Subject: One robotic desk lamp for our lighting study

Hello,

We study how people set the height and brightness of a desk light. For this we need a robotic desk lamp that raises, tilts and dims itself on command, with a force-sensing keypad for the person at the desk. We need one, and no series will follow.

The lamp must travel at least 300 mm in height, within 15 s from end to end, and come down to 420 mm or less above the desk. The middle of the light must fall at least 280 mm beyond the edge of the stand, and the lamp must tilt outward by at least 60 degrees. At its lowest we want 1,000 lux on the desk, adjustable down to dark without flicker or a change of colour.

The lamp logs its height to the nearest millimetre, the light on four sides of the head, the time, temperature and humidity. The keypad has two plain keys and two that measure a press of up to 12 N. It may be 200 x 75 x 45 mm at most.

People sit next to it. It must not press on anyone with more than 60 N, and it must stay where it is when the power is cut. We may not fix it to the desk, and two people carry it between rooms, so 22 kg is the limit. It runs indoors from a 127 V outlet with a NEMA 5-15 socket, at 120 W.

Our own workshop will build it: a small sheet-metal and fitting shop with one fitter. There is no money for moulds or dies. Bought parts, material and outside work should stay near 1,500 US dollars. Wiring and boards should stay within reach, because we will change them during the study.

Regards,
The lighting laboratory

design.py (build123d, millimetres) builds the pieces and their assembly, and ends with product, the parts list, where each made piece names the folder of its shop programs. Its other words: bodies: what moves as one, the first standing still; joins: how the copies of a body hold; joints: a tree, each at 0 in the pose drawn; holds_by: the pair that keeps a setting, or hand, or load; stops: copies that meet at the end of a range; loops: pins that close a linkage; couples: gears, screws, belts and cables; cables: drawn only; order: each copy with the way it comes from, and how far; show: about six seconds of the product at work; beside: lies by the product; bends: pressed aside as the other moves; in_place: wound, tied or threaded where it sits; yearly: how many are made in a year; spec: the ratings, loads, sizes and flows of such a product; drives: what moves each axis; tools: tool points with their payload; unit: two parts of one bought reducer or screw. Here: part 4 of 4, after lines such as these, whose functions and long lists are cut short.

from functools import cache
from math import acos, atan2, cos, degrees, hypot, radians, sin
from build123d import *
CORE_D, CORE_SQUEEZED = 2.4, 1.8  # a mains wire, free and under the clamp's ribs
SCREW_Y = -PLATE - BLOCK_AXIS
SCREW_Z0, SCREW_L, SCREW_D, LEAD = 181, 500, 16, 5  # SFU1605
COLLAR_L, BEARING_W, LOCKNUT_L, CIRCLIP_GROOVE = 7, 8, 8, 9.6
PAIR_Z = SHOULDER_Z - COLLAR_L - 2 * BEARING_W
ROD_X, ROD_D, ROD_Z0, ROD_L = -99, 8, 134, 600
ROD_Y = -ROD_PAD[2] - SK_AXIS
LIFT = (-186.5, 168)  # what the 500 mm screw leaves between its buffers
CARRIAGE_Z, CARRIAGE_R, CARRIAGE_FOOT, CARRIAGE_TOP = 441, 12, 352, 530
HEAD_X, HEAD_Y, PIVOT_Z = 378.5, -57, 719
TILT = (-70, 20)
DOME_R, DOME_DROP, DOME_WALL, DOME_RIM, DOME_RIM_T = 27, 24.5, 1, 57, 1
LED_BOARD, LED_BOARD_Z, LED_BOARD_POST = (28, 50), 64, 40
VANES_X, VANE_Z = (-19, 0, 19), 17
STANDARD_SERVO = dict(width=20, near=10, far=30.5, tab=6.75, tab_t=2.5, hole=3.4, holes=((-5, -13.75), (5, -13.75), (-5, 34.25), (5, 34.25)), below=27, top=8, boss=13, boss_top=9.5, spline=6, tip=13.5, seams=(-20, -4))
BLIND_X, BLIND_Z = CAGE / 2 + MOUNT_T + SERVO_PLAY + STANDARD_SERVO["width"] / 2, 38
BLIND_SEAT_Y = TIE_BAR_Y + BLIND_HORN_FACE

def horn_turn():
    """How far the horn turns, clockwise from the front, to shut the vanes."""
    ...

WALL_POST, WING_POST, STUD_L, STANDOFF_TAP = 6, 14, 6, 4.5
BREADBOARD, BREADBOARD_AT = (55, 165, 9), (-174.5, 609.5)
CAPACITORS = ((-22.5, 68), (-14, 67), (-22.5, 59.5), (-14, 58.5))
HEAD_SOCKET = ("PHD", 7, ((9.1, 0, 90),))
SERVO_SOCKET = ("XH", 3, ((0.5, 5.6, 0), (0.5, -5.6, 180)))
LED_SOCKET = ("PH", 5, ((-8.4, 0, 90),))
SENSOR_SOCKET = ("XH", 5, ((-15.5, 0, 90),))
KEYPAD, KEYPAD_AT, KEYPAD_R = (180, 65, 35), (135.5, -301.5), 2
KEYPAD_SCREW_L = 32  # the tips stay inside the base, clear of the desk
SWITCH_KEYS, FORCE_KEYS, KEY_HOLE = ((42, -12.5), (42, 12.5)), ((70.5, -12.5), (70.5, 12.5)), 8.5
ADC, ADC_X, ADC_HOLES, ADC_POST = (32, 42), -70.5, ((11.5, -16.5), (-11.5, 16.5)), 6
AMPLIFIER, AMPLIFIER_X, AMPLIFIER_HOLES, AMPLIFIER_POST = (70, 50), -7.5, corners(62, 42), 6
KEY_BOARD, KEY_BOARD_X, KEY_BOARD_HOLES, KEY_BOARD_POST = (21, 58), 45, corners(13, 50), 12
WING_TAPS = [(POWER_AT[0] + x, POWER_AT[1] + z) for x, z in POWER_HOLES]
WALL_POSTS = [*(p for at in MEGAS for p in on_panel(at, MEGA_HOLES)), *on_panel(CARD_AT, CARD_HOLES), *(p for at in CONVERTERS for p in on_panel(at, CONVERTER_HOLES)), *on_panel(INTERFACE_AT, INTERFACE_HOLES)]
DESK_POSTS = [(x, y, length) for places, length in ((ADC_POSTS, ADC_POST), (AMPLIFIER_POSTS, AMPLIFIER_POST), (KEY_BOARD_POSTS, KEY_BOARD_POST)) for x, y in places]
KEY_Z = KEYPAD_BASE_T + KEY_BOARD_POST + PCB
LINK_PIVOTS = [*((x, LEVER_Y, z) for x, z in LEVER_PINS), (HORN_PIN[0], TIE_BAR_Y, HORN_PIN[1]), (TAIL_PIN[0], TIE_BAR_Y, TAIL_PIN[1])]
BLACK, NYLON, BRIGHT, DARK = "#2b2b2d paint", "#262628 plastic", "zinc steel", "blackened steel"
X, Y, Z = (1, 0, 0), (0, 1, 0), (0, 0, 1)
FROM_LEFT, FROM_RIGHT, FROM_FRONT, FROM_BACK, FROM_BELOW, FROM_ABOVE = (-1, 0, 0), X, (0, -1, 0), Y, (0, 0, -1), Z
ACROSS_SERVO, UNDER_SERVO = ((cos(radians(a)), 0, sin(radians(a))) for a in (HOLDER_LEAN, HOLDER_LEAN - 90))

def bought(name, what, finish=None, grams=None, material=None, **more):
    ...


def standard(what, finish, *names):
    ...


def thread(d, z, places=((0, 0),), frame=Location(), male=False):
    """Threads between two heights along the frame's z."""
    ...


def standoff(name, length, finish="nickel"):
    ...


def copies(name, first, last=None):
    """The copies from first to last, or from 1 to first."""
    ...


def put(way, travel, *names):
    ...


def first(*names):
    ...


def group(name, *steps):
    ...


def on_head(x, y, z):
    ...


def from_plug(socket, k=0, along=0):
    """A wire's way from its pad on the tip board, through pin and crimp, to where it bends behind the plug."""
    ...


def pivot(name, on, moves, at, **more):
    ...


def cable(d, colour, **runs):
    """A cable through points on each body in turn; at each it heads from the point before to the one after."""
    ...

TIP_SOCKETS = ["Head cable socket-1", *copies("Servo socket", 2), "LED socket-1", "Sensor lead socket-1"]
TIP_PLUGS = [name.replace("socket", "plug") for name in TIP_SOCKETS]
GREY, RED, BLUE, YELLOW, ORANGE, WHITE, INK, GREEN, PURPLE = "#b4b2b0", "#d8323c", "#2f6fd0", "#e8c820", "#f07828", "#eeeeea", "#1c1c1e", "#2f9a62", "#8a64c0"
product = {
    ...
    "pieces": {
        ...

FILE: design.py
        **standoff("ADC standoff", ADC_POST), **standoff("Amplifier standoff", AMPLIFIER_POST, NYLON), **standoff("Key standoff", KEY_BOARD_POST),
        **bought("LED standoff", f"hexagon standoff M3 x {LED_BOARD_POST}, female", NYLON, 2, "aluminium", threads=thread(3, (LED_BOARD_POST, LED_BOARD_POST - STANDOFF_TAP)) + thread(3, (0, 6))),
        **bought("Leg washer", "wide washer ISO 7093 M6", BRIGHT, 2.8, "steel"), **bought("Slot washer", "heavy washer DIN 7349 M6", BRIGHT, 4.6, "steel"),
        **bought("Earth washer", "toothed lock washer DIN 6797 M4", BRIGHT, 0.1, "spring steel"), **bought("Grommet", "snap bush for a 7 mm hole", NYLON, 0.2, "PA6"),
        **bought("Keypad screw", f"socket cap screw M4 x {KEYPAD_SCREW_L}, threaded to the head", BRIGHT, 3.4, "steel", threads=thread(4, (0, -KEYPAD_SCREW_L), male=True)),
        **standard("ISO4017 M6x20", BRIGHT, "Leg bolt"), **standard("ISO4032 M8", BRIGHT, "Foot nut"), **standard("ISO4032 M4", BRIGHT, "Post nut", "Panel nut", "Keypad nut", "Earth nut"), **standard("ISO4032 M3", DARK, "Clip nut", "Lead post nut"),
        **standard("ISO7089 M4", BRIGHT, "Panel washer"), **standard("ISO4026 M4x8", DARK, "Set screw"), **standard("INSERT M3x6", "brass", "Holder insert", "Top insert"),
        **standard("ISO4762 M6x45", DARK, "Block screw"), **standard("ISO4762 M5x20", DARK, "Motor screw", "Flange screw"), **standard("ISO4762 M5x25", BRIGHT, "Support screw"),
        **standard("ISO7040 M5", DARK, "Motor nut"), **standard("ISO2338 3x12", DARK, "Pad dowel", "Carriage dowel"),
        **standard("ISO4762 M4x12", BRIGHT, "Clamp screw"), **standard("ISO7045 M4x35", BRIGHT, "Post screw"), **standard("ISO4762 M3x8", DARK, "Block cover screw"), **standard("ISO4762 M3x10", DARK, "Holder screw", "Pivot screw"),
        **standard("ISO10642 M4x16", DARK, "Housing screw"), **standard("ISO10642 M2.5x8", DARK, "Front mount screw"),
        **standard("ISO7045 M6x12", BRIGHT, "Arm screw"), **standard("ISO7045 M6x16", BRIGHT, "Slot screw"), **standard("ISO7045 M4x10", DARK, "Supply screw"), **standard("ISO7045 M4x16", DARK, "Panel screw"),
        **standard("ISO7045 M3x16", BRIGHT, "Sensor block screw"), **standard("ISO7045 M3x16", DARK, "Lead post"), **standard("ISO7045 M3x14", BRIGHT, "Switch screw"), **standard("ISO7045 M3x12", DARK, "Cord clamp screw"),
        **standard("ISO7045 M3x8", DARK, "Blind horn screw", "Hanger foot screw", "Bracket screw"), **standard("ISO7045 M3x6", DARK, "Clip screw", "Round horn screw"),
        **standard("ISO7045 M3x5", BRIGHT, "Tip board screw", "LED board screw", "Wall board screw", "Power board screw", "Keypad board screw"), **standard("ISO7045 M3x5", DARK, "Rear panel screw"),
        **standard("ISO7045 M2.5x6", DARK, "LED plate screw"), **standard("ISO7045 M2.5x6", BRIGHT, "LED screw"), **standard("ISO7045 M2.5x8", DARK, "Upper mount screw"),
        **standard("ISO7045 M2x5", BRIGHT, "Hanger screw"), **standard("ISO7045 M2x6", BRIGHT, "Tilt servo screw"), **standard("ISO7045 M2x6", DARK, "Link screw"), **standard("ISO7045 M2x8", BRIGHT, "Key plate screw"),
        **standard("TAPPING 2.2x9.5", BRIGHT, "Sensor screw"), **standard("TAPPING 2.9x9.5", BRIGHT, "Switch plate screw"), **standard("TAPPING 2.2x6.5", DARK, "Floor screw"),
        **standard("TAPPING 2.2x9.5", DARK, "Lower mount screw", "Frame screw", "Pod screw"), **standard("TAPPING 2.9x9.5", DARK, "Top screw", "Blind servo screw"),
    },
    "bodies": {
        "frame": ["Base plate-1"],
        "screw": ["Ball screw-1", "Lift rotor-1", "Motor hub-1", "Spider-1", "Screw hub-1", *copies("Set screw", 2), *copies("Thrust inner ring", 2), *copies("Collar", 2), "Locknut-1", "Tail inner ring-1", "Circlip-1"],
        "carriage": ["Carriage plate-1", "Ball nut-1", "Nut housing-1", *copies("Flange screw", 4), *copies("Buffer", 4), *copies("Carriage dowel", 4), *copies("Bushing block", 2), *copies("Linear bushing", 2),
                     *copies("Bushing circlip", 4), *copies("Housing screw", 4), "Arm-1", *copies("Arm screw", 2), "Slot washer-1", "Slot screw-1", "Servo holder-1", *copies("Holder insert", 4), "Stop pad-1",
                     *copies("Holder screw", 2), "Servo bracket-1", *copies("Bracket screw", 2), "Tilt servo-1", *copies("Tilt servo screw", 8), "Pivot bush-1", "Pivot screw-1",
                     *copies("Tip standoff", 2), "Tip board-1", *TIP_SOCKETS, *TIP_PLUGS, *copies("Tip board screw", 2), "Splice-2"],
        "head": ["Hanger-1", "Tilt output-1", "Round horn-1", "Round horn screw-1", *copies("Hanger screw", 4), "Cage floor-1", "Cage top-1", *copies("Top insert", 2), *copies("Hanger foot screw", 2), "Lead post-1", "Lead post nut-1",
                 "Front panel-1", "Rear panel-1", *copies("Side panel", 2), *copies("Top screw", 8), *copies("Floor screw", 6), "LED plate-1", "Grommet-1", *copies("LED plate screw", 2), *copies("LED module", 3),
                 *copies("LED screw", 6), "Heat sink-1", *copies("LED standoff", 2), *copies("Rear panel screw", 2), "LED board-1", *copies("LED board screw", 2), "Cable clip-1", "Clip screw-1", "Clip nut-1",
                 "Dome-1", "Sensor frame-1", *copies("Frame screw", 4), *copies("Sensor pod", 4), *copies("Pod screw", 8), *copies("Light sensor", 4), *copies("Sensor screw", 8), *copies("Sensor plug", 4),
                 "Servo mount-1", "Lower mount screw-1", "Upper mount screw-1", "Front mount screw-1", "Blind servo-1", *copies("Blind servo screw", 4)],
        "horn": ["Blind horn-1", "Blind output-1", "Blind horn screw-1", "Link bush-4", "Link screw-4"],
        **{f"vane {k}": [f"Vane-{k}", f"Lever-{k}", f"Link bush-{k}", f"Link screw-{k}"] for k in (1, 2, 3)},
        "tie bar": ["Tie bar-1", "Link bush-5", "Link screw-5"],
        "link": ["Link-1"],
        "power key": ["Key cap-1"],
        "shift key": ["Key cap-2"],
    },
    "joins": [
        # TIG fillet welds
        ["Drive plate-1", "Base plate-1", "weld"], ["Wall-1", "Drive plate-1", "weld"], ["Wall-1", "Base plate-1", "weld"], ["Motor shelf-1", "Drive plate-1", "weld"],
        *([block_copy, "Carriage plate-1", "weld"] for block_copy in copies("Bushing block", 2)),
        *([pin, "Drive plate-1", "press"] for pin in copies("Pad dowel", 8)), *([pin, "Carriage plate-1", "press"] for pin in copies("Carriage dowel", 4)),
        # The set screws, the screws of the arm, the blocks and the supports, and every screw through a pivot's bush or into a horn go in with threadlocker.
        *([support, "Guide rod-1", "clamp"] for support in copies("Rod support", 2)), ["Post tie-1", "Upper post-1", "tie"], ["Post tie-2", "Lower post-1", "tie"],
        ["Tail inner ring-1", "Ball screw-1", "press"],  # the circlip keeps it on
        # These grip by their sprung contacts, and the grommet and the buffers by their barbs
        ["Signal plug-1", "Lift motor-1", "press"], ["Supply plug-1", "Lift motor-1", "press"], ["USB plug-1", "Large controller-1", "press"], ["Grommet-1", "LED plate-1", "press"],
        *([f"{colour} crimp-{k}", f"Limit switch-{k}", "press"] for colour in ("Blue", "Red") for k in (1, 2)), *([f"Sensor plug-{k}", f"Light sensor-{k}", "press"] for k in (1, 2, 3, 4)),
        *([part, "Breadboard-1", "press"] for part in (*copies("Capacitor", 4), "Rail fuse-1", "Clock module-1", "Climate sensor-1")),
        *([plug, socket, "press"] for plug, socket in zip(TIP_PLUGS, TIP_SOCKETS)), *([f"Bridge plug-{k}", f"Bridge socket-{k}", "press"] for k in (1, 2)),
        *([buffer, "Ball nut-1", "press"] for buffer in copies("Buffer", 2)), *([buffer, "Nut housing-1", "press"] for buffer in copies("Buffer", 3, 4)),
        # Knurled inserts that are melted in
        *([insert, "Servo holder-1", "press"] for insert in copies("Holder insert", 4)), *([insert, "Cage top-1", "press"] for insert in copies("Top insert", 2)),
        # Thermal adhesive, epoxy (the flats carry the levers' torque), and the breadboard's and the pad's own tape
        ["Heat sink-1", "LED plate-1", "glue"], *([f"Lever-{k}", f"Vane-{k}", "glue"] for k in (1, 2, 3)), *([sensor, "Sensor block-1", "glue"] for sensor in copies("Force sensor", 2)),
        ["Breadboard-1", "Drive plate-1", "glue"], ["Stop pad-1", "Servo holder-1", "glue"],
        *([nano, "Interface board-1", "solder"] for nano in copies("Small controller", 2)), *([switch, "Key board-1", "solder"] for switch in copies("Key switch", 2)),
        *([socket, "Tip board-1", "solder"] for socket in TIP_SOCKETS), *([socket, "Amplifier board-1", "solder"] for socket in copies("Bridge socket", 2)),
    ],
    "joints": [
        {"name": "lift", "type": "slide", "on": "frame", "moves": "carriage", "at": (ROD_X, ROD_Y, CARRIAGE_Z), "axis": Z, "range": LIFT},
        {"name": "screw", "type": "hinge", "on": "frame", "moves": "screw", "at": (0, SCREW_Y, PAIR_Z + BEARING_W), "axis": Z},
        {"name": "tilt", "type": "hinge", "on": "carriage", "moves": "head", "at": (HEAD_X, HEAD_Y, PIVOT_Z), "axis": Y, "range": TILT},
        pivot("blinds", "head", "horn", (BLIND_X, BLIND_SEAT_Y - STANDARD_SERVO["top"], BLIND_Z), range=(0, horn_turn()), after={"tilt": 0}),
        *(pivot(f"vane {k}", "head", f"vane {k}", (x, 0, VANE_Z)) for k, x in enumerate(VANES_X, 1)),
        pivot("tie bar", "vane 1", "tie bar", LINK_PIVOTS[0]),
        pivot("link", "horn", "link", LINK_PIVOTS[3]),
        *({"name": key, "type": "slide", "on": "frame", "moves": key, "at": (KEYPAD_AT[0] + x, KEYPAD_AT[1] + y, KEY_Z), "axis": Z, "range": (-0.3, 0), "holds_by": [f"Key switch-{k}", f"Key cap-{k}"]}
          for k, key, (x, y) in zip((1, 2), ("power key", "shift key"), SWITCH_KEYS)),
    ],
    "stops": [
        {"joint": "lift", "at": LIFT[1], "between": ["Buffer-1", "Floating block-1"]},
        {"joint": "lift", "at": LIFT[0], "between": ["Buffer-3", "Fixed block-1"]},
        {"joint": "tilt", "at": TILT[1], "between": ["Hanger-1", "Stop pad-1"]},
        {"joint": "blinds", "at": 0, "between": ["Blind horn-1", "Servo mount-1"]},
    ],
    "loops": [
        {"between": ["tie bar", "vane 2"], "at": on_head(*LINK_PIVOTS[1]), "axis": Y},
        {"between": ["tie bar", "vane 3"], "at": on_head(*LINK_PIVOTS[2]), "axis": Y},
        {"between": ["link", "tie bar"], "at": on_head(*LINK_PIVOTS[4]), "axis": Y},
    ],
    "couples": [{"follows": "screw", "drive": "lift", "ratio": -360 / LEAD, "between": ["Ball screw-1", "Ball nut-1"], "unit": True}],
    "bends": [["Switch lever-1", "Carriage plate-1"], ["Switch lever-2", "Carriage plate-1"]],
    "drives": [
        # 0.6 N m running and 1.2 N m holding, on a 5 mm lead at 90%: 1,130 N for each N m.
        # The load turns the screw back with 0.019 N m; without power the motor's detent and the drag of seals and wipers, 0.06 N m, hold it.
        # In use the driver has a torque limit for each direction, takes 0.5 s to reach its speed, and trips when the carriage lags by 0.5.
        # In the last 25 of each end, where the nut closes on a block, it runs at 10 mm/s: the turning masses then add 30 N on a finger.
        {"joint": "lift", "by": ["Lift motor-1", "Lift rotor-1"], "rated": 680, "peak": 1350, "speed": 50, "brake": False},
        # Both servos are rated at a fifth of their stall torque, which they can hold for hours.
        {"joint": "tilt", "by": ["Tilt servo-1", "Tilt output-1"], "rated": 0.64, "peak": 3.2, "speed": 400, "brake": False},
        {"joint": "blinds", "by": ["Blind servo-1", "Blind output-1"], "rated": 0.2, "peak": 1, "speed": 350, "brake": False},
    ],
    "tools": [{"on": "Dome-1", "at": on_head(0, 0, -DOME_DROP), "payload_kg": 0}],  # the lamp head is its only load
    # Rails: 127 V mains from the plug through the cord clamp and the cord switch, which stops all drives, to the fused supply.
    # The earth wire has the most slack behind the clamp and its own nut on the base's stud; the supply's earth has a second lug and nut there.
    # The supply gives 24 V 4.6 A (feed cable to the power board, its plus by way of the stop button between the two lever connectors) and 5 V 4.6 A for logic (purple two-core lead to the interface board, fused there at 1 A;
    # USB lead to the first large controller, which has its own 0.5 A fuse and feeds the second).
    # The power board passes 24 V 3 A (fuse 3.15 A) to the lift motor and 24 V 1.6 A (fuse 2 A) to three converters of 5 A: 7 V for the servos (3.5 A with both at stall),
    # 12 V 0.8 A for the LEDs, and 5 V 0.2 A for breadboard and keypad (resettable fuse 0.3 A on the breadboard).
    # The 12 V and the 7 V each have their own way of the interface board's terminal, and a black return from each converter shares the third.
    # Every rail of the head cable has a fuse on the interface board: 7 V 3 A, 12 V 1.25 A, 5 V 0.25 A.
    # Lift motor and encoder: its own driver; step, direction, enable and alarm from the interface board, by the motor cable. It has no brake. Its alarm sounds the buzzer.
    # Limit switches: normally closed, by the red and black pairs to the interface board. Each goes to an interrupt of the lift's controller, and to a gate that shuts off the steps toward it.
    # Servos, LED board and light sensors: pulses, dimming, I2C and 5 V from the interface board, by the head cable to the tip board and keyed leads from there, all wired pin for pin.
    # The blinds shade the dome from full to dark without changing the light's colour or pulsing it.
    # Force sensors: amplifier board, then the ADC module, whose other two inputs read the keys; the keypad cable takes its I2C to the breadboard. Card, clock and climate sensor: the large controllers.
    # The supply's fan is its own.
    "cables": [
        cable(7, GREY,  # head cable, 14 cores
              frame=[(-152, -40, 580), (-180, -40, 582), (-208, -42, 578), (-219, -42, 545), (-217, -28, 510), (-205, 14, 494), (-150, 26, 490), (-85, 22, 510), (-54, 24, 580), (-52, 26, 675), (-58, 24, 716), (-70, 0, 736),
                     (-79, -42, 718), (-86, -80, 672), (-103, -98, 592), (-113, -96, 507), (-117, -95, 459), (-118, -95, 394), (-110, -89, 330), (-92, -88, 299), (-66, -87, 280)],
              carriage=[(18, -74, 314), (28, -51, 392), (33, -50, 432), (35, -52, 464), (50, -65, 486), (77, -66, 488), (103, -66, 484), (124, -55, 497), (131, -51, 521), (138, -54, 547), (158, -65, 562), (181, -66, 573),
                        (206, -63, 578), (219, -51, 597), (216, -54, 625), (228, -66, 649), (253, -66, 669), (291, -68, 692), (308, -80, 703)]),
        *(cable(1.2, colour, carriage=[(306, -78.5, 701.5), (314, -85 + k, 705), (321, -91 + 1.2 * k, 705.3), *reversed(from_plug(HEAD_SOCKET, 0, 2 * k))])
          for k, colour in enumerate((INK, RED, ORANGE, YELLOW, GREEN, BLUE, WHITE), -3)),
        cable(7, GREY,  # motor cable
              frame=[(7, -96, 90), (6, -101, 66), (-16, -108, 45), (-55, -111, 43), (-95, -114, 45), (-121, -129, 73), (-130, -131, 139), (-132, -131, 235), (-131, -131, 335), (-130, -131, 395), (-144, -131, 439), (-168, -130, 477), (-170, -127, 512), (-149, -119, 547)]),
        *(cable(1.6, colour, frame=[(x, -91, 106), (x + 1, -99, 103), (7, -98, 91)]) for colour, x in ((YELLOW, -17), (WHITE, -13.5), (RED, -10), (ORANGE, -6.5), (GREEN, 0.5), (BLUE, 4))),
        *(cable(1.8, colour, frame=[(x, -91, 87.5), (x, -96, 92), (7, -97, 89)]) for colour, x in ((INK, -1), (RED, 13))),  # its supply cores
        *(cable(1.4, colour, frame=[(7, -97, 90), (1 + k / 3, -100, 91), (-4 + k, -102, 80), (-6 + k, -102, 70)]) for colour, k in ((YELLOW, -4), (PURPLE, 0), (WHITE, 4))),  # its spare cores
        *(cable(1.2, colour, frame=[(x, -91, 106), (x, -97, 104.5), (x - 2, -103, 100.5)]) for colour, x in ((RED, -13.5), (INK, -17))),  # buzzer
        cable(7, "#a8acb4",  # 24 V feed
              frame=[(-156, -70, 100), (-154, -86, 72), (-145, -116, 68), (-140, -138, 100), (-139, -140, 160), (-135, -140, 255), (-132, -140, 353), (-136, -139, 410), (-159, -124, 433), (-186, -106, 424), (-199, -100, 394)]),
        cable(2.4, RED, frame=[(-210.5, -80, 360), (-207.5, -74, 342), (-192.5, -50, 322), (-183.5, -26, 318), (-182.5, -20, 330)]),
        cable(2.4, INK, frame=[(-193, -103, 408), (-181, -101, 394), (-180, -95, 372), (-183, -75, 345), (-187.5, -50, 322), (-178.5, -26, 318), (-177.5, -20, 330)]),
        cable(6, GREY,  # stop button's cable
              frame=[(-200, -267, 20), (-204, -250, 16), (-232, -236, 9), (-256, -200, 6), (-262, -150, 14), (-256, -118, 60), (-240, -108, 140), (-232, -104, 240), (-228, -98, 330)]),
        cable(2.4, RED, frame=[(-228, -99, 330), (-222, -100, 356), (-209.5, -100, 380)]), cable(2.4, RED, frame=[(-228, -97, 330), (-224, -86, 344), (-217, -80, 361)]),
        *(cable(2.4, colour,  # 24 V to the motor cable
                frame=[(-200, -20, 410 + dz), (-214, -34, 418 + dz), (-208, -80, 470 + dz), (-198, -120, 502 + dz), (-187 - dz, -128, 523 + dz), (-165 - dz, -128, 545 + dz), (-150, -121, 548)]) for colour, dz in ((RED, -2.2), (INK, 2.2))),
        *(cable(2, colour,  # 24 V to the converters
                frame=[(-200, -20, 426 + dz), (-222, -32, 424 + dz), (-230, -58, 417 + dz), (-219, -70, 418 + dz), (-196, -70, 426 + dz), (-172, -66, 462 + dz), (-160, -60, 495), (-148, -58, 508 + dz)]) for colour, dz in ((RED, -2.5), (INK, 2.5))),
        *(cable(2, colour, frame=[(-146, -60, 516), (-160, -70 + dy, 520), (-160, -105 + dy, 522), (-146, -117, 515)]) for colour, dy in ((RED, 0), (INK, 3))),
        *(cable(2, colour, frame=[(-146, -118, 512), (-162, -122 + dy, 540), (-166, -118 + dy, 600), (-162, -118 + dy, 650), (-146, -117, 664)]) for colour, dy in ((RED, 0), (INK, 3))),
        *(cable(2, colour, frame=[(-147, y, 512), (-160, y + 2, 520), (-160, pin, 529), (-148, pin, 533)]) for colour, y, pin in ((ORANGE, -79, -36), (RED, -22, -32.5))),  # servo and LED rails
        *(cable(2, INK, frame=[(-147, y, 507), (-164, y + 2, 516), (-164, -39.5, 532 + dz), (-148, -39.5, 533)]) for y, dz in ((-79, 2), (-22, 0))),  # their returns
        *(cable(2, colour,  # sensor rail to the breadboard
                frame=[(-147, -79, 669), (-166, -84 + k, 640), (-164, -90 + k, 520), (-177, -92, 464 + k), (-200, -95, 459 + k), (-220 + k, -95, 474 + k), (-240 + k, -95, 494 + k), (-248 + k, -95, 512), (-249 + k, -95, 540), (-239 + k, -90, 575), (-220, -80, 596 + k), (-200, -55, 594 + k), (-183 + k, -9, 584)])
          for colour, k in ((BLUE, -3), (RED, 0), (INK, 3))),
        cable(3.5, INK, frame=[(-149, -148, 610), (-154, -163, 598), (-152, -156, 552), (-139, -150, 508), (-120, -147, 452), (-105, -140, 385), (-91, -135, 320), (-89, -130, 243), (-108, -137, 167), (-133, -147, 102), (-146, -138, 76), (-156, -112, 80), (-156, -95, 100)]),
        cable(3.5, PURPLE, frame=[(-147, -106, 532), (-150, -126, 520), (-138, -142, 463), (-139, -148, 386), (-126, -150, 327), (-114, -148, 265), (-124, -146, 188), (-122, -144, 98), (-132, -138, 74), (-150, -108, 76), (-156, -85, 100)]),
        cable(2, RED, frame=[(-93.8, -104, 724.5), (-97, -115, 721), (-111, -114, 692), (-115, -112, 656), (-110, -118, 605), (-109, -122, 560), (-113, -127, 508), (-124, -137, 462), (-133, -146, 420), (-130, -148, 393), (-139, -150, 417), (-129, -140, 508), (-135, -133, 552), (-147, -117, 573)]),
        cable(2, INK, frame=[(-93.8, -104, 717.5), (-90, -114, 712), (-91, -114, 690), (-108, -113, 660), (-112, -119, 605), (-111, -124, 560), (-121, -130, 530), (-133, -136, 548), (-147, -117, 569)]),
        *(cable(2, colour, frame=[(-93.8, -104, z), (-100, -115, z + 6), (-118, -122, 168 + k), (-135 + k, -147, 200), (-146 + k, -146, 244), (-144 + k, -146, 303), (-148 + k, -146, 352), (-140 + k, -152, 447), (-131 + k, -145, 530), (-147, -117, 564 + k)]) for colour, z, k in ((RED, 139, -2), (INK, 146, 1))),
        *(cable(1.6, colour, frame=[(-154, -119, 692 + k), (-180, -112, 687 + k), (-203 - k / 2, -100, 681 + k), (-214 - k / 2, -90, 664), (-206, -75, 645 - k / 2), (-183, -60, 638 - k / 2), (-151, -56 + k, 645)]) for colour, k in ((YELLOW, 0), (ORANGE, 2), (RED, 4), (WHITE, 7))),  # card module
        *(cable(1.6, colour, frame=[(-151, -40 + k, 597), (-172, -44 + k, 590), (-172, -56 + k, 580), (-151, -66 + k, 580)]) for colour, k in ((YELLOW, 0), (BLUE, 3))),  # I2C between the controllers
        *(cable(1.6, colour, frame=[(-151, -60 + k, 476), (-174, -58 + k, 492), (-176, -60 + k, 560), (-151, -72 + k, 580)]) for colour, k in ((WHITE, 0), (RED, 3))),
        *(cable(1.6, colour, frame=[(-151, -30 + k, 645), (-168, -40 + k, 646), (-186 + k, -32, 636), (-186 + k, -9, z)]) for colour, k, z in ((ORANGE, 0, 625), (BLUE, 3, 615), (WHITE, 6, 640))),
        *(cable(1.2, colour, frame=[(BREADBOARD_AT[0] + x + k, -9.5, BREADBOARD_AT[1] + z - 3), (BREADBOARD_AT[0] + x + k, -16, BREADBOARD_AT[1] + z - 5), (-180 + k, -34, BREADBOARD_AT[1] + z - 6), (-162, -66 + k, 668 + x / 4), (-147, -79 + k, 669)])
          for x, z in CAPACITORS for colour, k in ((RED, -1), (INK, 1))),  # capacitors on the sensor rail
        cable(1.2, RED, frame=[(-183, -9, 584), (-186, -14, 600), (-187, -14, 665), (-184, -10, 685.5)]), cable(1.2, RED, frame=[(-181, -10, 685.5), (-172, -14, 688), (-158, -14, 686), (-152.5, -9, 680)]),  # through the rail's fuse
        *(cable(1.2, colour, frame=[(-179, -13, 540 + k), (-178, -26, 545 + k), (-168, -33 - k, 585), (-151, -26 - k, 597)]) for colour, k in ((RED, 0), (INK, 2.5), (YELLOW, 5), (GREEN, 7.5))),  # clock
        *(cable(1.2, colour, frame=[(-167 + k, -14, 620), (-167 + k, -19, 611), (-163, -42 - k, 606), (-151, -46 - k, 597)]) for colour, k in ((RED, 0), (WHITE, 2.5), (INK, 5))),  # climate sensor
        cable(4, "#28406e", frame=[(-197, -9, 610), (-208, -40, 611), (-225, -62, 614), (-231, -70, 630)]),
        cable(6, "#9a9ca2",  # keypad cable
              frame=[(-230, -70, 636), (-224, -66, 662), (-211, -50, 694), (-193, -25, 720), (-172, 4, 734), (-158, 30, 705), (-140, 38, 560), (-110, 36, 300), (-50, 50, 130), (39, 62, 76), (83, 42, 61), (141, 10, 49), (190, -28, 44), (203, -56, 37),
                     (181, -82, 28), (120, -105, 15), (51, -130, 10), (2, -140, 8)]),
        *(cable(1.6, colour, frame=[(2, -140, 8), (-17, -143, 9), (-52, -125, 10 + k), (-85, -110, 10 + k), (-111, -122, 10), (-124, -138, 10)]) for colour, k in ((YELLOW, 3), (ORANGE, 1), (RED, -1), (INK, -3))),
        *(cable(1.6, colour, frame=[(-124, -138, 10), (-134 + k, -156, 10), (-138 + k, -181, 10), (-134 + k, -211, 10), (-106 + k, -246, 10), (-77, -280 + k, 10), (-41, -296 + k, 11), (10, -299 + k, 13), (40, -302 + k, 16), (53, -307 + k, 18)]) for colour, k in ((GREEN, 3), (BLUE, 1), (INK, -1), (RED, -3))),
        *(cable(1.4, colour, frame=[(78.5, y, 18.6), (83, y, 20), (87, y, 26), (91, y, 21), (95, y, 19)]) for colour, y in ((YELLOW, -295.2), (INK, -297.7), (WHITE, -300.2), (BLUE, -302.8))),  # ADC module to amplifier board
        *(cable(0.8, colour, frame=[(158.8, -301.5 + 8 * side + 2 * k, 15.6), (158.8, -301.5 + 8 * side + 2 * k, 23), (160, -301.5 + 8 * side + 2 * k, 25.5), (166, -301.5 + 6 * side + k, 26), (183, -301.5 + 4 * side + k, 25.5), (193, -301.5 + 12 * side + k, 24), (200, -301.5 + 12.5 * side + k, 23.5)])
          for side in (-1, 1) for colour, k in ((RED, -1.5), (WHITE, -0.5), (INK, 0.5), (GREEN, 1.5))),  # force sensors
        *(cable(1.4, colour, frame=[(180.5 + k, -301.5, 15), (177 + k, -305, 10.5), (168, -313 + k, 10), (140, -316 + k, 10), (95, -312 + k, 10), (87, -308 + k, 14), (83, -306.5 + k / 2, 18), (78.5, -306.5 + k / 2, 18.6)]) for colour, k in ((RED, -3), (WHITE, -1), (ORANGE, 1), (INK, 3))),  # keys
        *(cable(CORE_D, colour, frame=run) for colour, k in ((BLUE, -3.4), (INK, 0)) for run in (  # mains, to the cord switch and from it
            [(-213, -145.5 + 3.5 * k, 50), (-195, -147 + k, 54), (-178, -142 + k, 57), (-174, -124 + k, 49), (-168, -110 + k, 43.5), (-160, -109 + k, 43), (-152, -109 + k, 43), (-141 + k, -113 + k, 46), (-139 + k, -128 + k, 56),
             (-152, -131 + k, 63), (-166, -131 + k, 73), (-174, -131 + k, 85.5)],
            [(-176, -131 + k, 88.5), (-186, -131 + k, 104), (-196, -127, 110 + k), (-194, -104, 104 + k), (-162, -99 + k, 103)])),
        cable(CORE_D, GREEN,  # earth: 140 of slack behind the clamp, where live and neutral have 90
              frame=[(-207, -150, 44), (-195, -148, 52), (-180, -141, 55), (-177, -122, 48), (-170, -107, 43.5), (-160, -105.6, 43), (-152, -105.6, 43), (-141, -101, 47), (-137, -82, 70), (-143, -42, 86), (-170, -30, 87),
                     (-193, -54, 76), (-182, -78, 56), (-163, -60, 46), (-160, -41, 42), (-160, -30, 41.6)]),
        cable(CORE_D, GREEN, frame=[(-148, -23, 45.6), (-140, -29, 49), (-142, -44, 66), (-156, -52, 84), (-160, -50, 100)]),  # the supply's earth
        cable(9, INK, frame=[(-260, 150, 112), (-274, 150, 138), (-304, 150, 147), (-346, 150, 126), (-376, 150, 75), (-363, 150, 34), (-330, 150, 21), (-300, 150, 21)]),  # the outlet box's own cord, coiled
        cable(9, INK, frame=[(-300, 140, 16), (-330, 134, 12), (-348, 104, 6), (-316, 76, 5), (-262, 76, 5), (-215, 100, 5), (-176, 128, 5), (-176, 160, 8), (-202, 170, 12)]),
        {**cable(5, WHITE, frame=[(31.5, 12, 714), (31.5, -4, 715), (25, -10, 724), (14, -2, 731), (0, 14, 722), (-36, 19, 650), (-61, 13, 575), (-95, 12, 535), (-140, 12, 600), (-172, 12, 715), (-181, 0, 731), (-189, -10, 725), (-192.5, -4, 715), (-192.5, 12, 714)]), "finish": "white fabric"},  # carrying rope
        # Ties that gather the wiring and hold both ends of the head cable's loop.
        cable(1.4, INK, frame=[(-127, -133, 465), (-131, -148, 465), (-141, -153, 465), (-144, -141, 465), (-135, -130, 465), (-118, -127, 465), (-96, -125, 465.5)]),
        cable(1.4, INK, frame=[(-113, -96, 393), (-119, -90, 393), (-128, -98, 393), (-137, -122, 393), (-139, -143, 393), (-127, -143, 394), (-117, -112, 394), (-113, -97, 393)]),
        cable(1.4, INK, frame=[(-127, -128, 254), (-136, -127, 252), (-148, -146, 246), (-139, -149, 247), (-127, -136, 253), (-126, -129, 254)]),
        cable(1.4, INK, carriage=[(13.5, -55, 411.5), (17, -60, 410), (28, -58, 405), (34, -50, 403), (28, -44, 405), (17, -48, 410), (13.5, -54, 411.5)]),
        *(cable(1.2, colour, carriage=[(381.4 + k, -41.5, 708.5), (382 + k, -42, 703 - k), (376, -43, 699 - k), (364, -44 + k, 703), (344, -46 + k, 716), (336 + k, -50, 738), (334 + k, -66, 749), (332 + k, -78, 737),
                                       (331 + k, -78.5, 717), (329 + k, -90, 714), (333 + k, -98, 709), *reversed(from_plug(SERVO_SOCKET, 0, 2 * k))])
          for colour, k in ((INK, -1.2), (RED, 0), (ORANGE, 1.2))),  # tilt servo

        cable(1.8, INK, carriage=[(310, -81, 705), (313, -72, 728), (326, -72, 739), (339, -84, 730), (340, -97, 708), *reversed(from_plug(SERVO_SOCKET, 0, -2.5))]),  # screen
        *(cable(1.6, colour, carriage=[*from_plug(SENSOR_SOCKET, 0, 1.5 * k), (359, -99, 703 + k)], head=[(378, -99, 709 + k), (405, -100, 706 + k), (420 + k, -110, 686), (414 + k, -120, 664), (389 + k, -131, 643), (377 + 1.5 * k, -136, 614)])
          for colour, k in ((RED, -3.2), (YELLOW, -1.6), (ORANGE, 0), (WHITE, 1.6), (INK, 3.2))),  # light sensors
        *(cable(1.6, colour, carriage=[*from_plug(SERVO_SOCKET, 1, 1.5 * k), (342, -97, 697 + k), (360, -95, 703 + k)], head=[(393, -93, 708 + k), (433, -75, 701 + k), (450 + k, -60, 690), (443, -52, 677 - k), (425 + k, -54, 660), (422 + k, -55, 634)])
          for colour, k in ((GREEN, -1.6), (YELLOW, 0), (RED, 1.6))),  # blind servo
        *(cable(1.6, colour, carriage=[*from_plug(LED_SOCKET, 0, k / 2 - 3), (332, -97, 688 + k)], head=[(330 + k, -80, 676), (325 + k, -62, 662), (333, -57, 654 + k), (339 + k / 2, -57, 668), (348, -58 + k, 677), (362, -74 + k, 678), (371 + k, -81, 674), (375.5 + k / 2, -76, 671)])
          for colour, k in ((RED, -2), (INK, 2))),  # LED board
        *(cable(1.1, colour, carriage=[*from_plug(LED_SOCKET, 0, 2 + 1.8 * k), (348, -98, 703 + k), (360, -95, 708 + k)],
                head=[(392, -91, 713 + k), (428, -80, 706 + k), (447 + k, -78, 682), (446 + k, -78, 656), (430, -79, 646 + k), (413, -80, 648 + k), (403.5, -84.3, 648.3 + k), (394, -83, 652 + k), (383 + k, -81, 667), (380.5 + 1.8 * k, -76, 671)])
          for colour, k in ((RED, -1.1), (WHITE, 0), (RED, 1.1))),  # its three dimming lines, through the clip
        *(cable(1.1, colour, head=[(378.5 + 4 * k + 2 * side, -74, 633.3), (383 + 2 * k + side, -82, 633), (392.5 + 1.2 * k, -78 + side, 627), (392.5 + 1.2 * k, -78 + side, 618), (385, -68 + side, 616.8), (x, y + 2 * side, 617.8)])
          for k, x, y in ((-1, 378.5, -68), (0, 378.5, -47), (1, 385, -58)) for colour, side in ((RED, -0.6), (INK, 0.6))),  # LED modules
        cable(1.6, WHITE, head=[(299.5, -60, 614), (306, -70, 634), (333, -100, 640), (363, -115, 643), (381, -127, 636), (383, -136, 614)]),
        cable(1.8, RED, head=[(299.5, -54, 614), (310, -62, 618), (327, -88, 609), (354, -116, 613), (374, -136, 615)]),
        *(cable(1.6, colour, head=[(457.5, -55 + k, 614), (460 + k, -68, 648), (464 + k, -75, 669), (453, -76, 678 + k), (427, -94, 666 + k), (397, -116, 644 + k), (381 + k, -136, 614)]) for colour, k in ((PURPLE, 0), (GREY, 1.6), (RED, 3.2))),  # over the blinds' horn and link
        cable(1.6, BLUE, head=[(380, -136, 614), (400, -116, 628), (424, -90, 648), (428, -40, 655), (402, 6, 640), (378.5, 22, 614)]),
    ],
    "order": [
        group("frame", first("Base plate-1"), put(FROM_ABOVE, 20, "Drive plate-1"), put(FROM_FRONT, 140, "Wall-1"), put(FROM_FRONT, 20, "Motor shelf-1")),
        first("@frame"), put(FROM_FRONT, 15, copies("Pad dowel", 8)),
        *(step for k in (1, 2) for step in (
            group(f"leg {k}", first(f"Leg-{k}"), *(put(FROM_BELOW, 40, f"Foot pad-{n}", f"Foot stud-{n}") for n in (2 * k - 1, 2 * k)), put(FROM_ABOVE, 20, copies("Foot nut", 2 * k - 1, 2 * k))),
            put(FROM_BELOW, 30, f"@leg {k}"))),
        put(FROM_ABOVE, 10, copies("Leg washer", 4)), put(FROM_ABOVE, 25, copies("Leg bolt", 4)),
        put(FROM_BELOW, 22, "Earth screw-1"), *(put(FROM_ABOVE, 20, name) for name in ("Earth washer-1", "Earth lug-1", "Earth nut-1", "Earth lug-2", "Earth lock nut-1")),
        put(FROM_ABOVE, 10, "Cord clamp-1"), put(FROM_ABOVE, 10, "Cord clamp-2"), put(FROM_ABOVE, 15, copies("Cord clamp screw", 2)),
        {"put": ["Lift motor-1", "Lift rotor-1"], "path": [(0, 0, -21), (0, -140, 0)]}, put(FROM_ABOVE, 25, copies("Motor screw", 4)),
        *({"put": copies("Motor nut", k, k + 1), "path": [(0, 0, -15), (side * 15, 0, 0), (0, -140, 0)]} for k, side in ((1, -1), (3, 1))),
        put(FROM_FRONT, 20, "Signal plug-1", "Supply plug-1"), put(FROM_FRONT, 20, "Buzzer-1"),
        put(FROM_ABOVE, 20, "Motor hub-1"), put(FROM_FRONT, 15, "Set screw-1"), put(FROM_ABOVE, 15, "Spider-1"),
        group("screw", first("Ball screw-1", "Ball nut-1"), put(FROM_BELOW, 310, "Nut housing-1"), put(FROM_ABOVE, 25, copies("Flange screw", 4)),
              put(FROM_ABOVE, 10, copies("Buffer", 2)), put(FROM_BELOW, 10, copies("Buffer", 3, 4)),
              put(FROM_BELOW, 60, "Collar-2"), put(FROM_BELOW, 60, "Block cover-1"), put(FROM_BELOW, 60, "Thrust inner ring-2", "Thrust outer ring-2"), put(FROM_BELOW, 60, "Thrust inner ring-1", "Thrust outer ring-1"),
              put(FROM_BELOW, 60, "Fixed block-1"), put(FROM_ABOVE, 15, copies("Block cover screw", 4)), put(FROM_BELOW, 40, "Collar-1"), put(FROM_BELOW, 30, "Locknut-1"),
              put(FROM_BELOW, 25, "Screw hub-1"), put(FROM_FRONT, 15, "Set screw-2"),
              put(FROM_ABOVE, 20, "Tail inner ring-1", "Tail outer ring-1"), put(FROM_LEFT, 20, "Circlip-1"), put(FROM_ABOVE, 30, "Floating block-1")),
        put(FROM_FRONT, 10, "Lower pad-1", "Upper pad-1", copies("Rod pad", 2)),
        {"put": ["@screw"], "path": [(0, 0, 12), (0, -100, 0)]}, put(FROM_FRONT, 50, copies("Block screw", 4)),  # both blocks lie against their pins
        group("carriage", first("Carriage plate-1"), put(FROM_BACK, 15, copies("Carriage dowel", 4)), put(FROM_BACK, 20, copies("Bushing block", 2))),
        group("guide", first("@carriage"), put(FROM_BELOW, 30, "Linear bushing-1"), put(FROM_ABOVE, 30, "Linear bushing-2"), put(FROM_LEFT, 25, copies("Bushing circlip", 4)), put(FROM_ABOVE, 420, "Guide rod-1"),
              put(FROM_BELOW, 40, "Rod support-1"), put(FROM_ABOVE, 40, "Rod support-2"), put(FROM_RIGHT, 20, copies("Clamp screw", 2))),
        {"put": ["@guide"], "path": [(0, -8, 0), (36, 0, 0), (0, -80, 0)]}, put(FROM_FRONT, 20, copies("Housing screw", 4)),
        put(FROM_FRONT, 30, copies("Support screw", 4)),  # tightened with the carriage at each end in turn
        put(FROM_LEFT, 80, "Power supply-1", "Supply terminals-1"), put(FROM_RIGHT, 12, copies("Supply screw", 4)),
        *(step for k, post in enumerate(("Upper post", "Lower post"), 1) for step in (
            group(post.lower(), first(f"{post}-1"), put(FROM_BELOW, 60, f"Post sleeve-{2 * k - 1}"), put(FROM_BELOW, 25, f"Post sleeve-{2 * k}"),
                  {"put": [f"Post tie-{k}"], "in_place": "tied"}, put(FROM_RIGHT, 10, f"Switch plate-{k}"), put(FROM_RIGHT, 15, copies("Switch plate screw", 2 * k - 1, 2 * k)),
                  put(FROM_RIGHT, 20, f"Limit switch-{k}", f"Switch lever-{k}"), put(FROM_RIGHT, 20, copies("Switch screw", 2 * k - 1, 2 * k)),
                  put(FROM_RIGHT, 40, copies("Post screw", 2 * k - 1, 2 * k)), put(FROM_LEFT, 20, copies("Post spacer", 2 * k - 1, 2 * k))),
            put(FROM_RIGHT, 20, f"@{post.lower()}"), put(FROM_LEFT, 15, copies("Post nut", 2 * k - 1, 2 * k)))),
        put(FROM_LEFT, 80, "Board panel-1"), put(FROM_RIGHT, 18, copies("Panel screw", 4)), put(FROM_LEFT, 15, copies("Panel washer", 4)), put(FROM_LEFT, 15, copies("Panel nut", 4)),
        put(FROM_FRONT, 20, copies("Blue crimp", 2), copies("Red crimp", 2)),

        group("holder", first("Servo holder-1"), put(FROM_BACK, 40, copies("Holder insert", 2)), put(ACROSS_SERVO, 10, copies("Holder insert", 3, 4)), put(UNDER_SERVO, 10, "Stop pad-1"),
              put(ACROSS_SERVO, 10, "Servo bracket-1"), put(ACROSS_SERVO, 40, copies("Bracket screw", 2)), put(UNDER_SERVO, 30, "Tilt servo-1", "Tilt output-1"),
              put(FROM_FRONT, 10, copies("Tilt servo screw", 4)), put(FROM_BACK, 10, copies("Tilt servo screw", 5, 8)), put(FROM_FRONT, 10, "Round horn-1")),
        group("arm", first("Arm-1"), put(ACROSS_SERVO, 20, "@holder"), put(FROM_BACK, 40, copies("Holder screw", 2))),
        put(FROM_FRONT, 20, "@arm"), put(FROM_FRONT, 15, copies("Arm screw", 2), "Slot washer-1"), put(FROM_FRONT, 15, "Slot screw-1"),
        group("light", first("LED plate-1"), put(FROM_BELOW, 10, copies("LED module", 3)), put(FROM_BELOW, 10, copies("LED screw", 6)), put(FROM_ABOVE, 10, "Heat sink-1", "Grommet-1")),
        group("cage top", first("Cage top-1"), put(FROM_ABOVE, 10, copies("Top insert", 2)), put(FROM_ABOVE, 10, "Hanger-1"), put(FROM_ABOVE, 10, copies("Hanger foot screw", 2)),
              put(FROM_BELOW, 20, "Lead post-1"), put(FROM_ABOVE, 10, "Lead post nut-1")),
        group("cage front", first("Front panel-1"), put(FROM_BACK, 10, "Cable clip-1"), put(FROM_FRONT, 10, "Clip screw-1"), put(FROM_BACK, 10, "Clip nut-1")),
        group("pods", first("Sensor frame-1"), put(FROM_ABOVE, 20, copies("Sensor pod", 4)), put(FROM_BELOW, 15, copies("Pod screw", 8)), put(FROM_BELOW, 30, copies("Light sensor", 4)),
              put(FROM_BELOW, 25, copies("Sensor screw", 8)), put(FROM_ABOVE, 15, copies("Sensor plug", 4)), put(FROM_ABOVE, 30, "Dome-1")),
        group("head", first("Cage floor-1"), put(FROM_LEFT, 10, "Side panel-1"), put(FROM_LEFT, 10, copies("Floor screw", 2)),
              put(FROM_RIGHT, 10, "@light"), put(FROM_LEFT, 10, copies("LED plate screw", 2)), put(FROM_RIGHT, 10, "@cage top"), put(FROM_LEFT, 10, copies("Top screw", 2)),
              put(FROM_RIGHT, 10, "Side panel-2"), put(FROM_RIGHT, 10, copies("Top screw", 3, 4)), put(FROM_RIGHT, 10, "Servo mount-1"), put(FROM_RIGHT, 15, "Lower mount screw-1", "Upper mount screw-1", "Front mount screw-1"),
              put(FROM_BACK, 10, "Rear panel-1"), put(FROM_BACK, 10, copies("Top screw", 5, 6), copies("Floor screw", 3, 4)),
              put(FROM_FRONT, 70, copies("LED standoff", 2)), put(FROM_BACK, 10, copies("Rear panel screw", 2)), put(FROM_FRONT, 30, "LED board-1"), put(FROM_FRONT, 30, copies("LED board screw", 2)),
              put(FROM_FRONT, 70, copies("Vane", 3)), put(FROM_FRONT, 15, "@cage front"), put(FROM_FRONT, 10, copies("Top screw", 7, 8), copies("Floor screw", 5, 6)),
              put(FROM_FRONT, 35, "Blind servo-1", "Blind output-1"), put(FROM_FRONT, 25, copies("Blind servo screw", 4)), put(FROM_FRONT, 10, "Blind horn-1"), put(FROM_FRONT, 12, "Blind horn screw-1"),
              put(FROM_FRONT, 10, copies("Lever", 3)), put(FROM_FRONT, 10, "Tie bar-1"), put(FROM_FRONT, 10, "Link-1"), put(FROM_FRONT, 10, copies("Link bush", 5)), put(FROM_FRONT, 10, copies("Link screw", 5)),
              put(FROM_BELOW, 40, "@pods"), put(FROM_BELOW, 12, copies("Frame screw", 4))),
        put(FROM_BELOW, 40, "@head"), put(FROM_BACK, 10, "Pivot bush-1"), put(FROM_BACK, 12, "Pivot screw-1"), put(FROM_FRONT, 10, "Round horn screw-1", copies("Hanger screw", 4)),
        group("tip board", first("Tip board-1"), put(FROM_BACK, 10, TIP_SOCKETS), put(FROM_BACK, 10, TIP_PLUGS)),  # plugged before it is screwed on; later, a finger reaches it with the head tilted away
        put(FROM_FRONT, 10, copies("Tip standoff", 2)), put(FROM_FRONT, 15, "@tip board"), put(FROM_FRONT, 10, copies("Tip board screw", 2)),

        put(FROM_LEFT, 15, copies("Wall standoff", len(WALL_POSTS))),
        group("interface", first("Interface board-1"), put(FROM_LEFT, 10, copies("Small controller", 2))),
        put(FROM_LEFT, 70, "@interface"), put(FROM_LEFT, 70, copies("Large controller", 2), "Card module-1", copies("Converter", 3)), put(FROM_LEFT, 20, copies("Wall board screw", len(WALL_POSTS))),
        put(FROM_FRONT, 20, "USB plug-1"), put(FROM_FRONT, 10, copies("Wing standoff", len(WING_TAPS))), {"put": ["Power board-1"], "path": [(0, -3, 0), (-70, 0, 0)]}, put(FROM_FRONT, 6, copies("Power board screw", len(WING_TAPS))),
        put(FROM_LEFT, 70, "Breadboard-1"), put(FROM_FRONT, 15, copies("Capacitor", 4), "Rail fuse-1", "Clock module-1", "Climate sensor-1"),
        put(FROM_LEFT, 40, copies("Lever connector", 2), copies("Wire connector", 2), "Bullet pair-1", "Splice-1", "Cord switch-1"), put(FROM_FRONT, 40, "Splice-2"), put(FROM_LEFT, 15, copies("Lead joint", 2)),
        put(FROM_LEFT, 40, "Plug body-1", "Plug shell-1", copies("Plug blade", 2), "Plug pin-1"), put(FROM_LEFT, 40, "Outlet box-1"),

        group("sensor block", first("Sensor block-1"), put(FROM_ABOVE, 10, copies("Force sensor", 2))),
        group("keys", first("Key board-1"), *(put(FROM_ABOVE, 10, f"Key switch-{k}", f"Key cap-{k}") for k in (1, 2))),
        group("amplifier", first("Amplifier board-1"), put(FROM_ABOVE, 10, copies("Bridge socket", 2))),
        group("lid", first("Keypad lid-1"), put(FROM_BELOW, 10, "Key plate-1"), put(FROM_BELOW, 10, copies("Key plate screw", 2))),
        group("keypad", first("Keypad base-1"), put(FROM_ABOVE, 10, "@sensor block"), put(FROM_ABOVE, 30, copies("Sensor block screw", 2)),
              put(FROM_ABOVE, 10, copies("ADC standoff", 2), copies("Amplifier standoff", 4), copies("Key standoff", 4)), put(FROM_ABOVE, 20, "ADC module-1"), put(FROM_ABOVE, 20, "@amplifier"), put(FROM_ABOVE, 20, "@keys"),
              put(FROM_ABOVE, 15, copies("Keypad board screw", len(DESK_POSTS))), put(FROM_ABOVE, 10, copies("Bridge plug", 2), copies("Force key", 2)),
              # The lid lies on the sensor block. Each screw is run through its nut and down to the lid, and the nut is then drawn up from the side.
              put(FROM_ABOVE, 40, "@lid"), put(FROM_LEFT, 15, copies("Keypad nut", 2)), put(FROM_RIGHT, 15, copies("Keypad nut", 3, 4)), put(FROM_ABOVE, 40, copies("Keypad screw", 4))),
        put(FROM_ABOVE, 40, "@keypad"), put(FROM_ABOVE, 40, "Stop box-1", "Stop button-1"),
    ],
    "beside": ["Keypad base-1", "Outlet box-1", "Stop box-1"],
    "show": [
        {"move": {"power key": -0.3, "tilt": 0}, "seconds": 0.2}, {"light": True, "seconds": 0.3},
        {"move": {"power key": 0, "lift": -170, "tilt": 0}, "seconds": 1.6}, {"move": {"blinds": horn_turn(), "tilt": 0}, "seconds": 0.7},
        {"move": {"lift": 150, "tilt": -45, "blinds": 0}, "seconds": 2.2}, {"move": {"lift": 0, "tilt": 0}, "seconds": 1.2},
    ],
    "spec": {"grams": 20000, "volts": 127, "watts": 120, "loads": [{"on": "Force key-1", "newtons": 12, "way": FROM_BELOW}]},
}
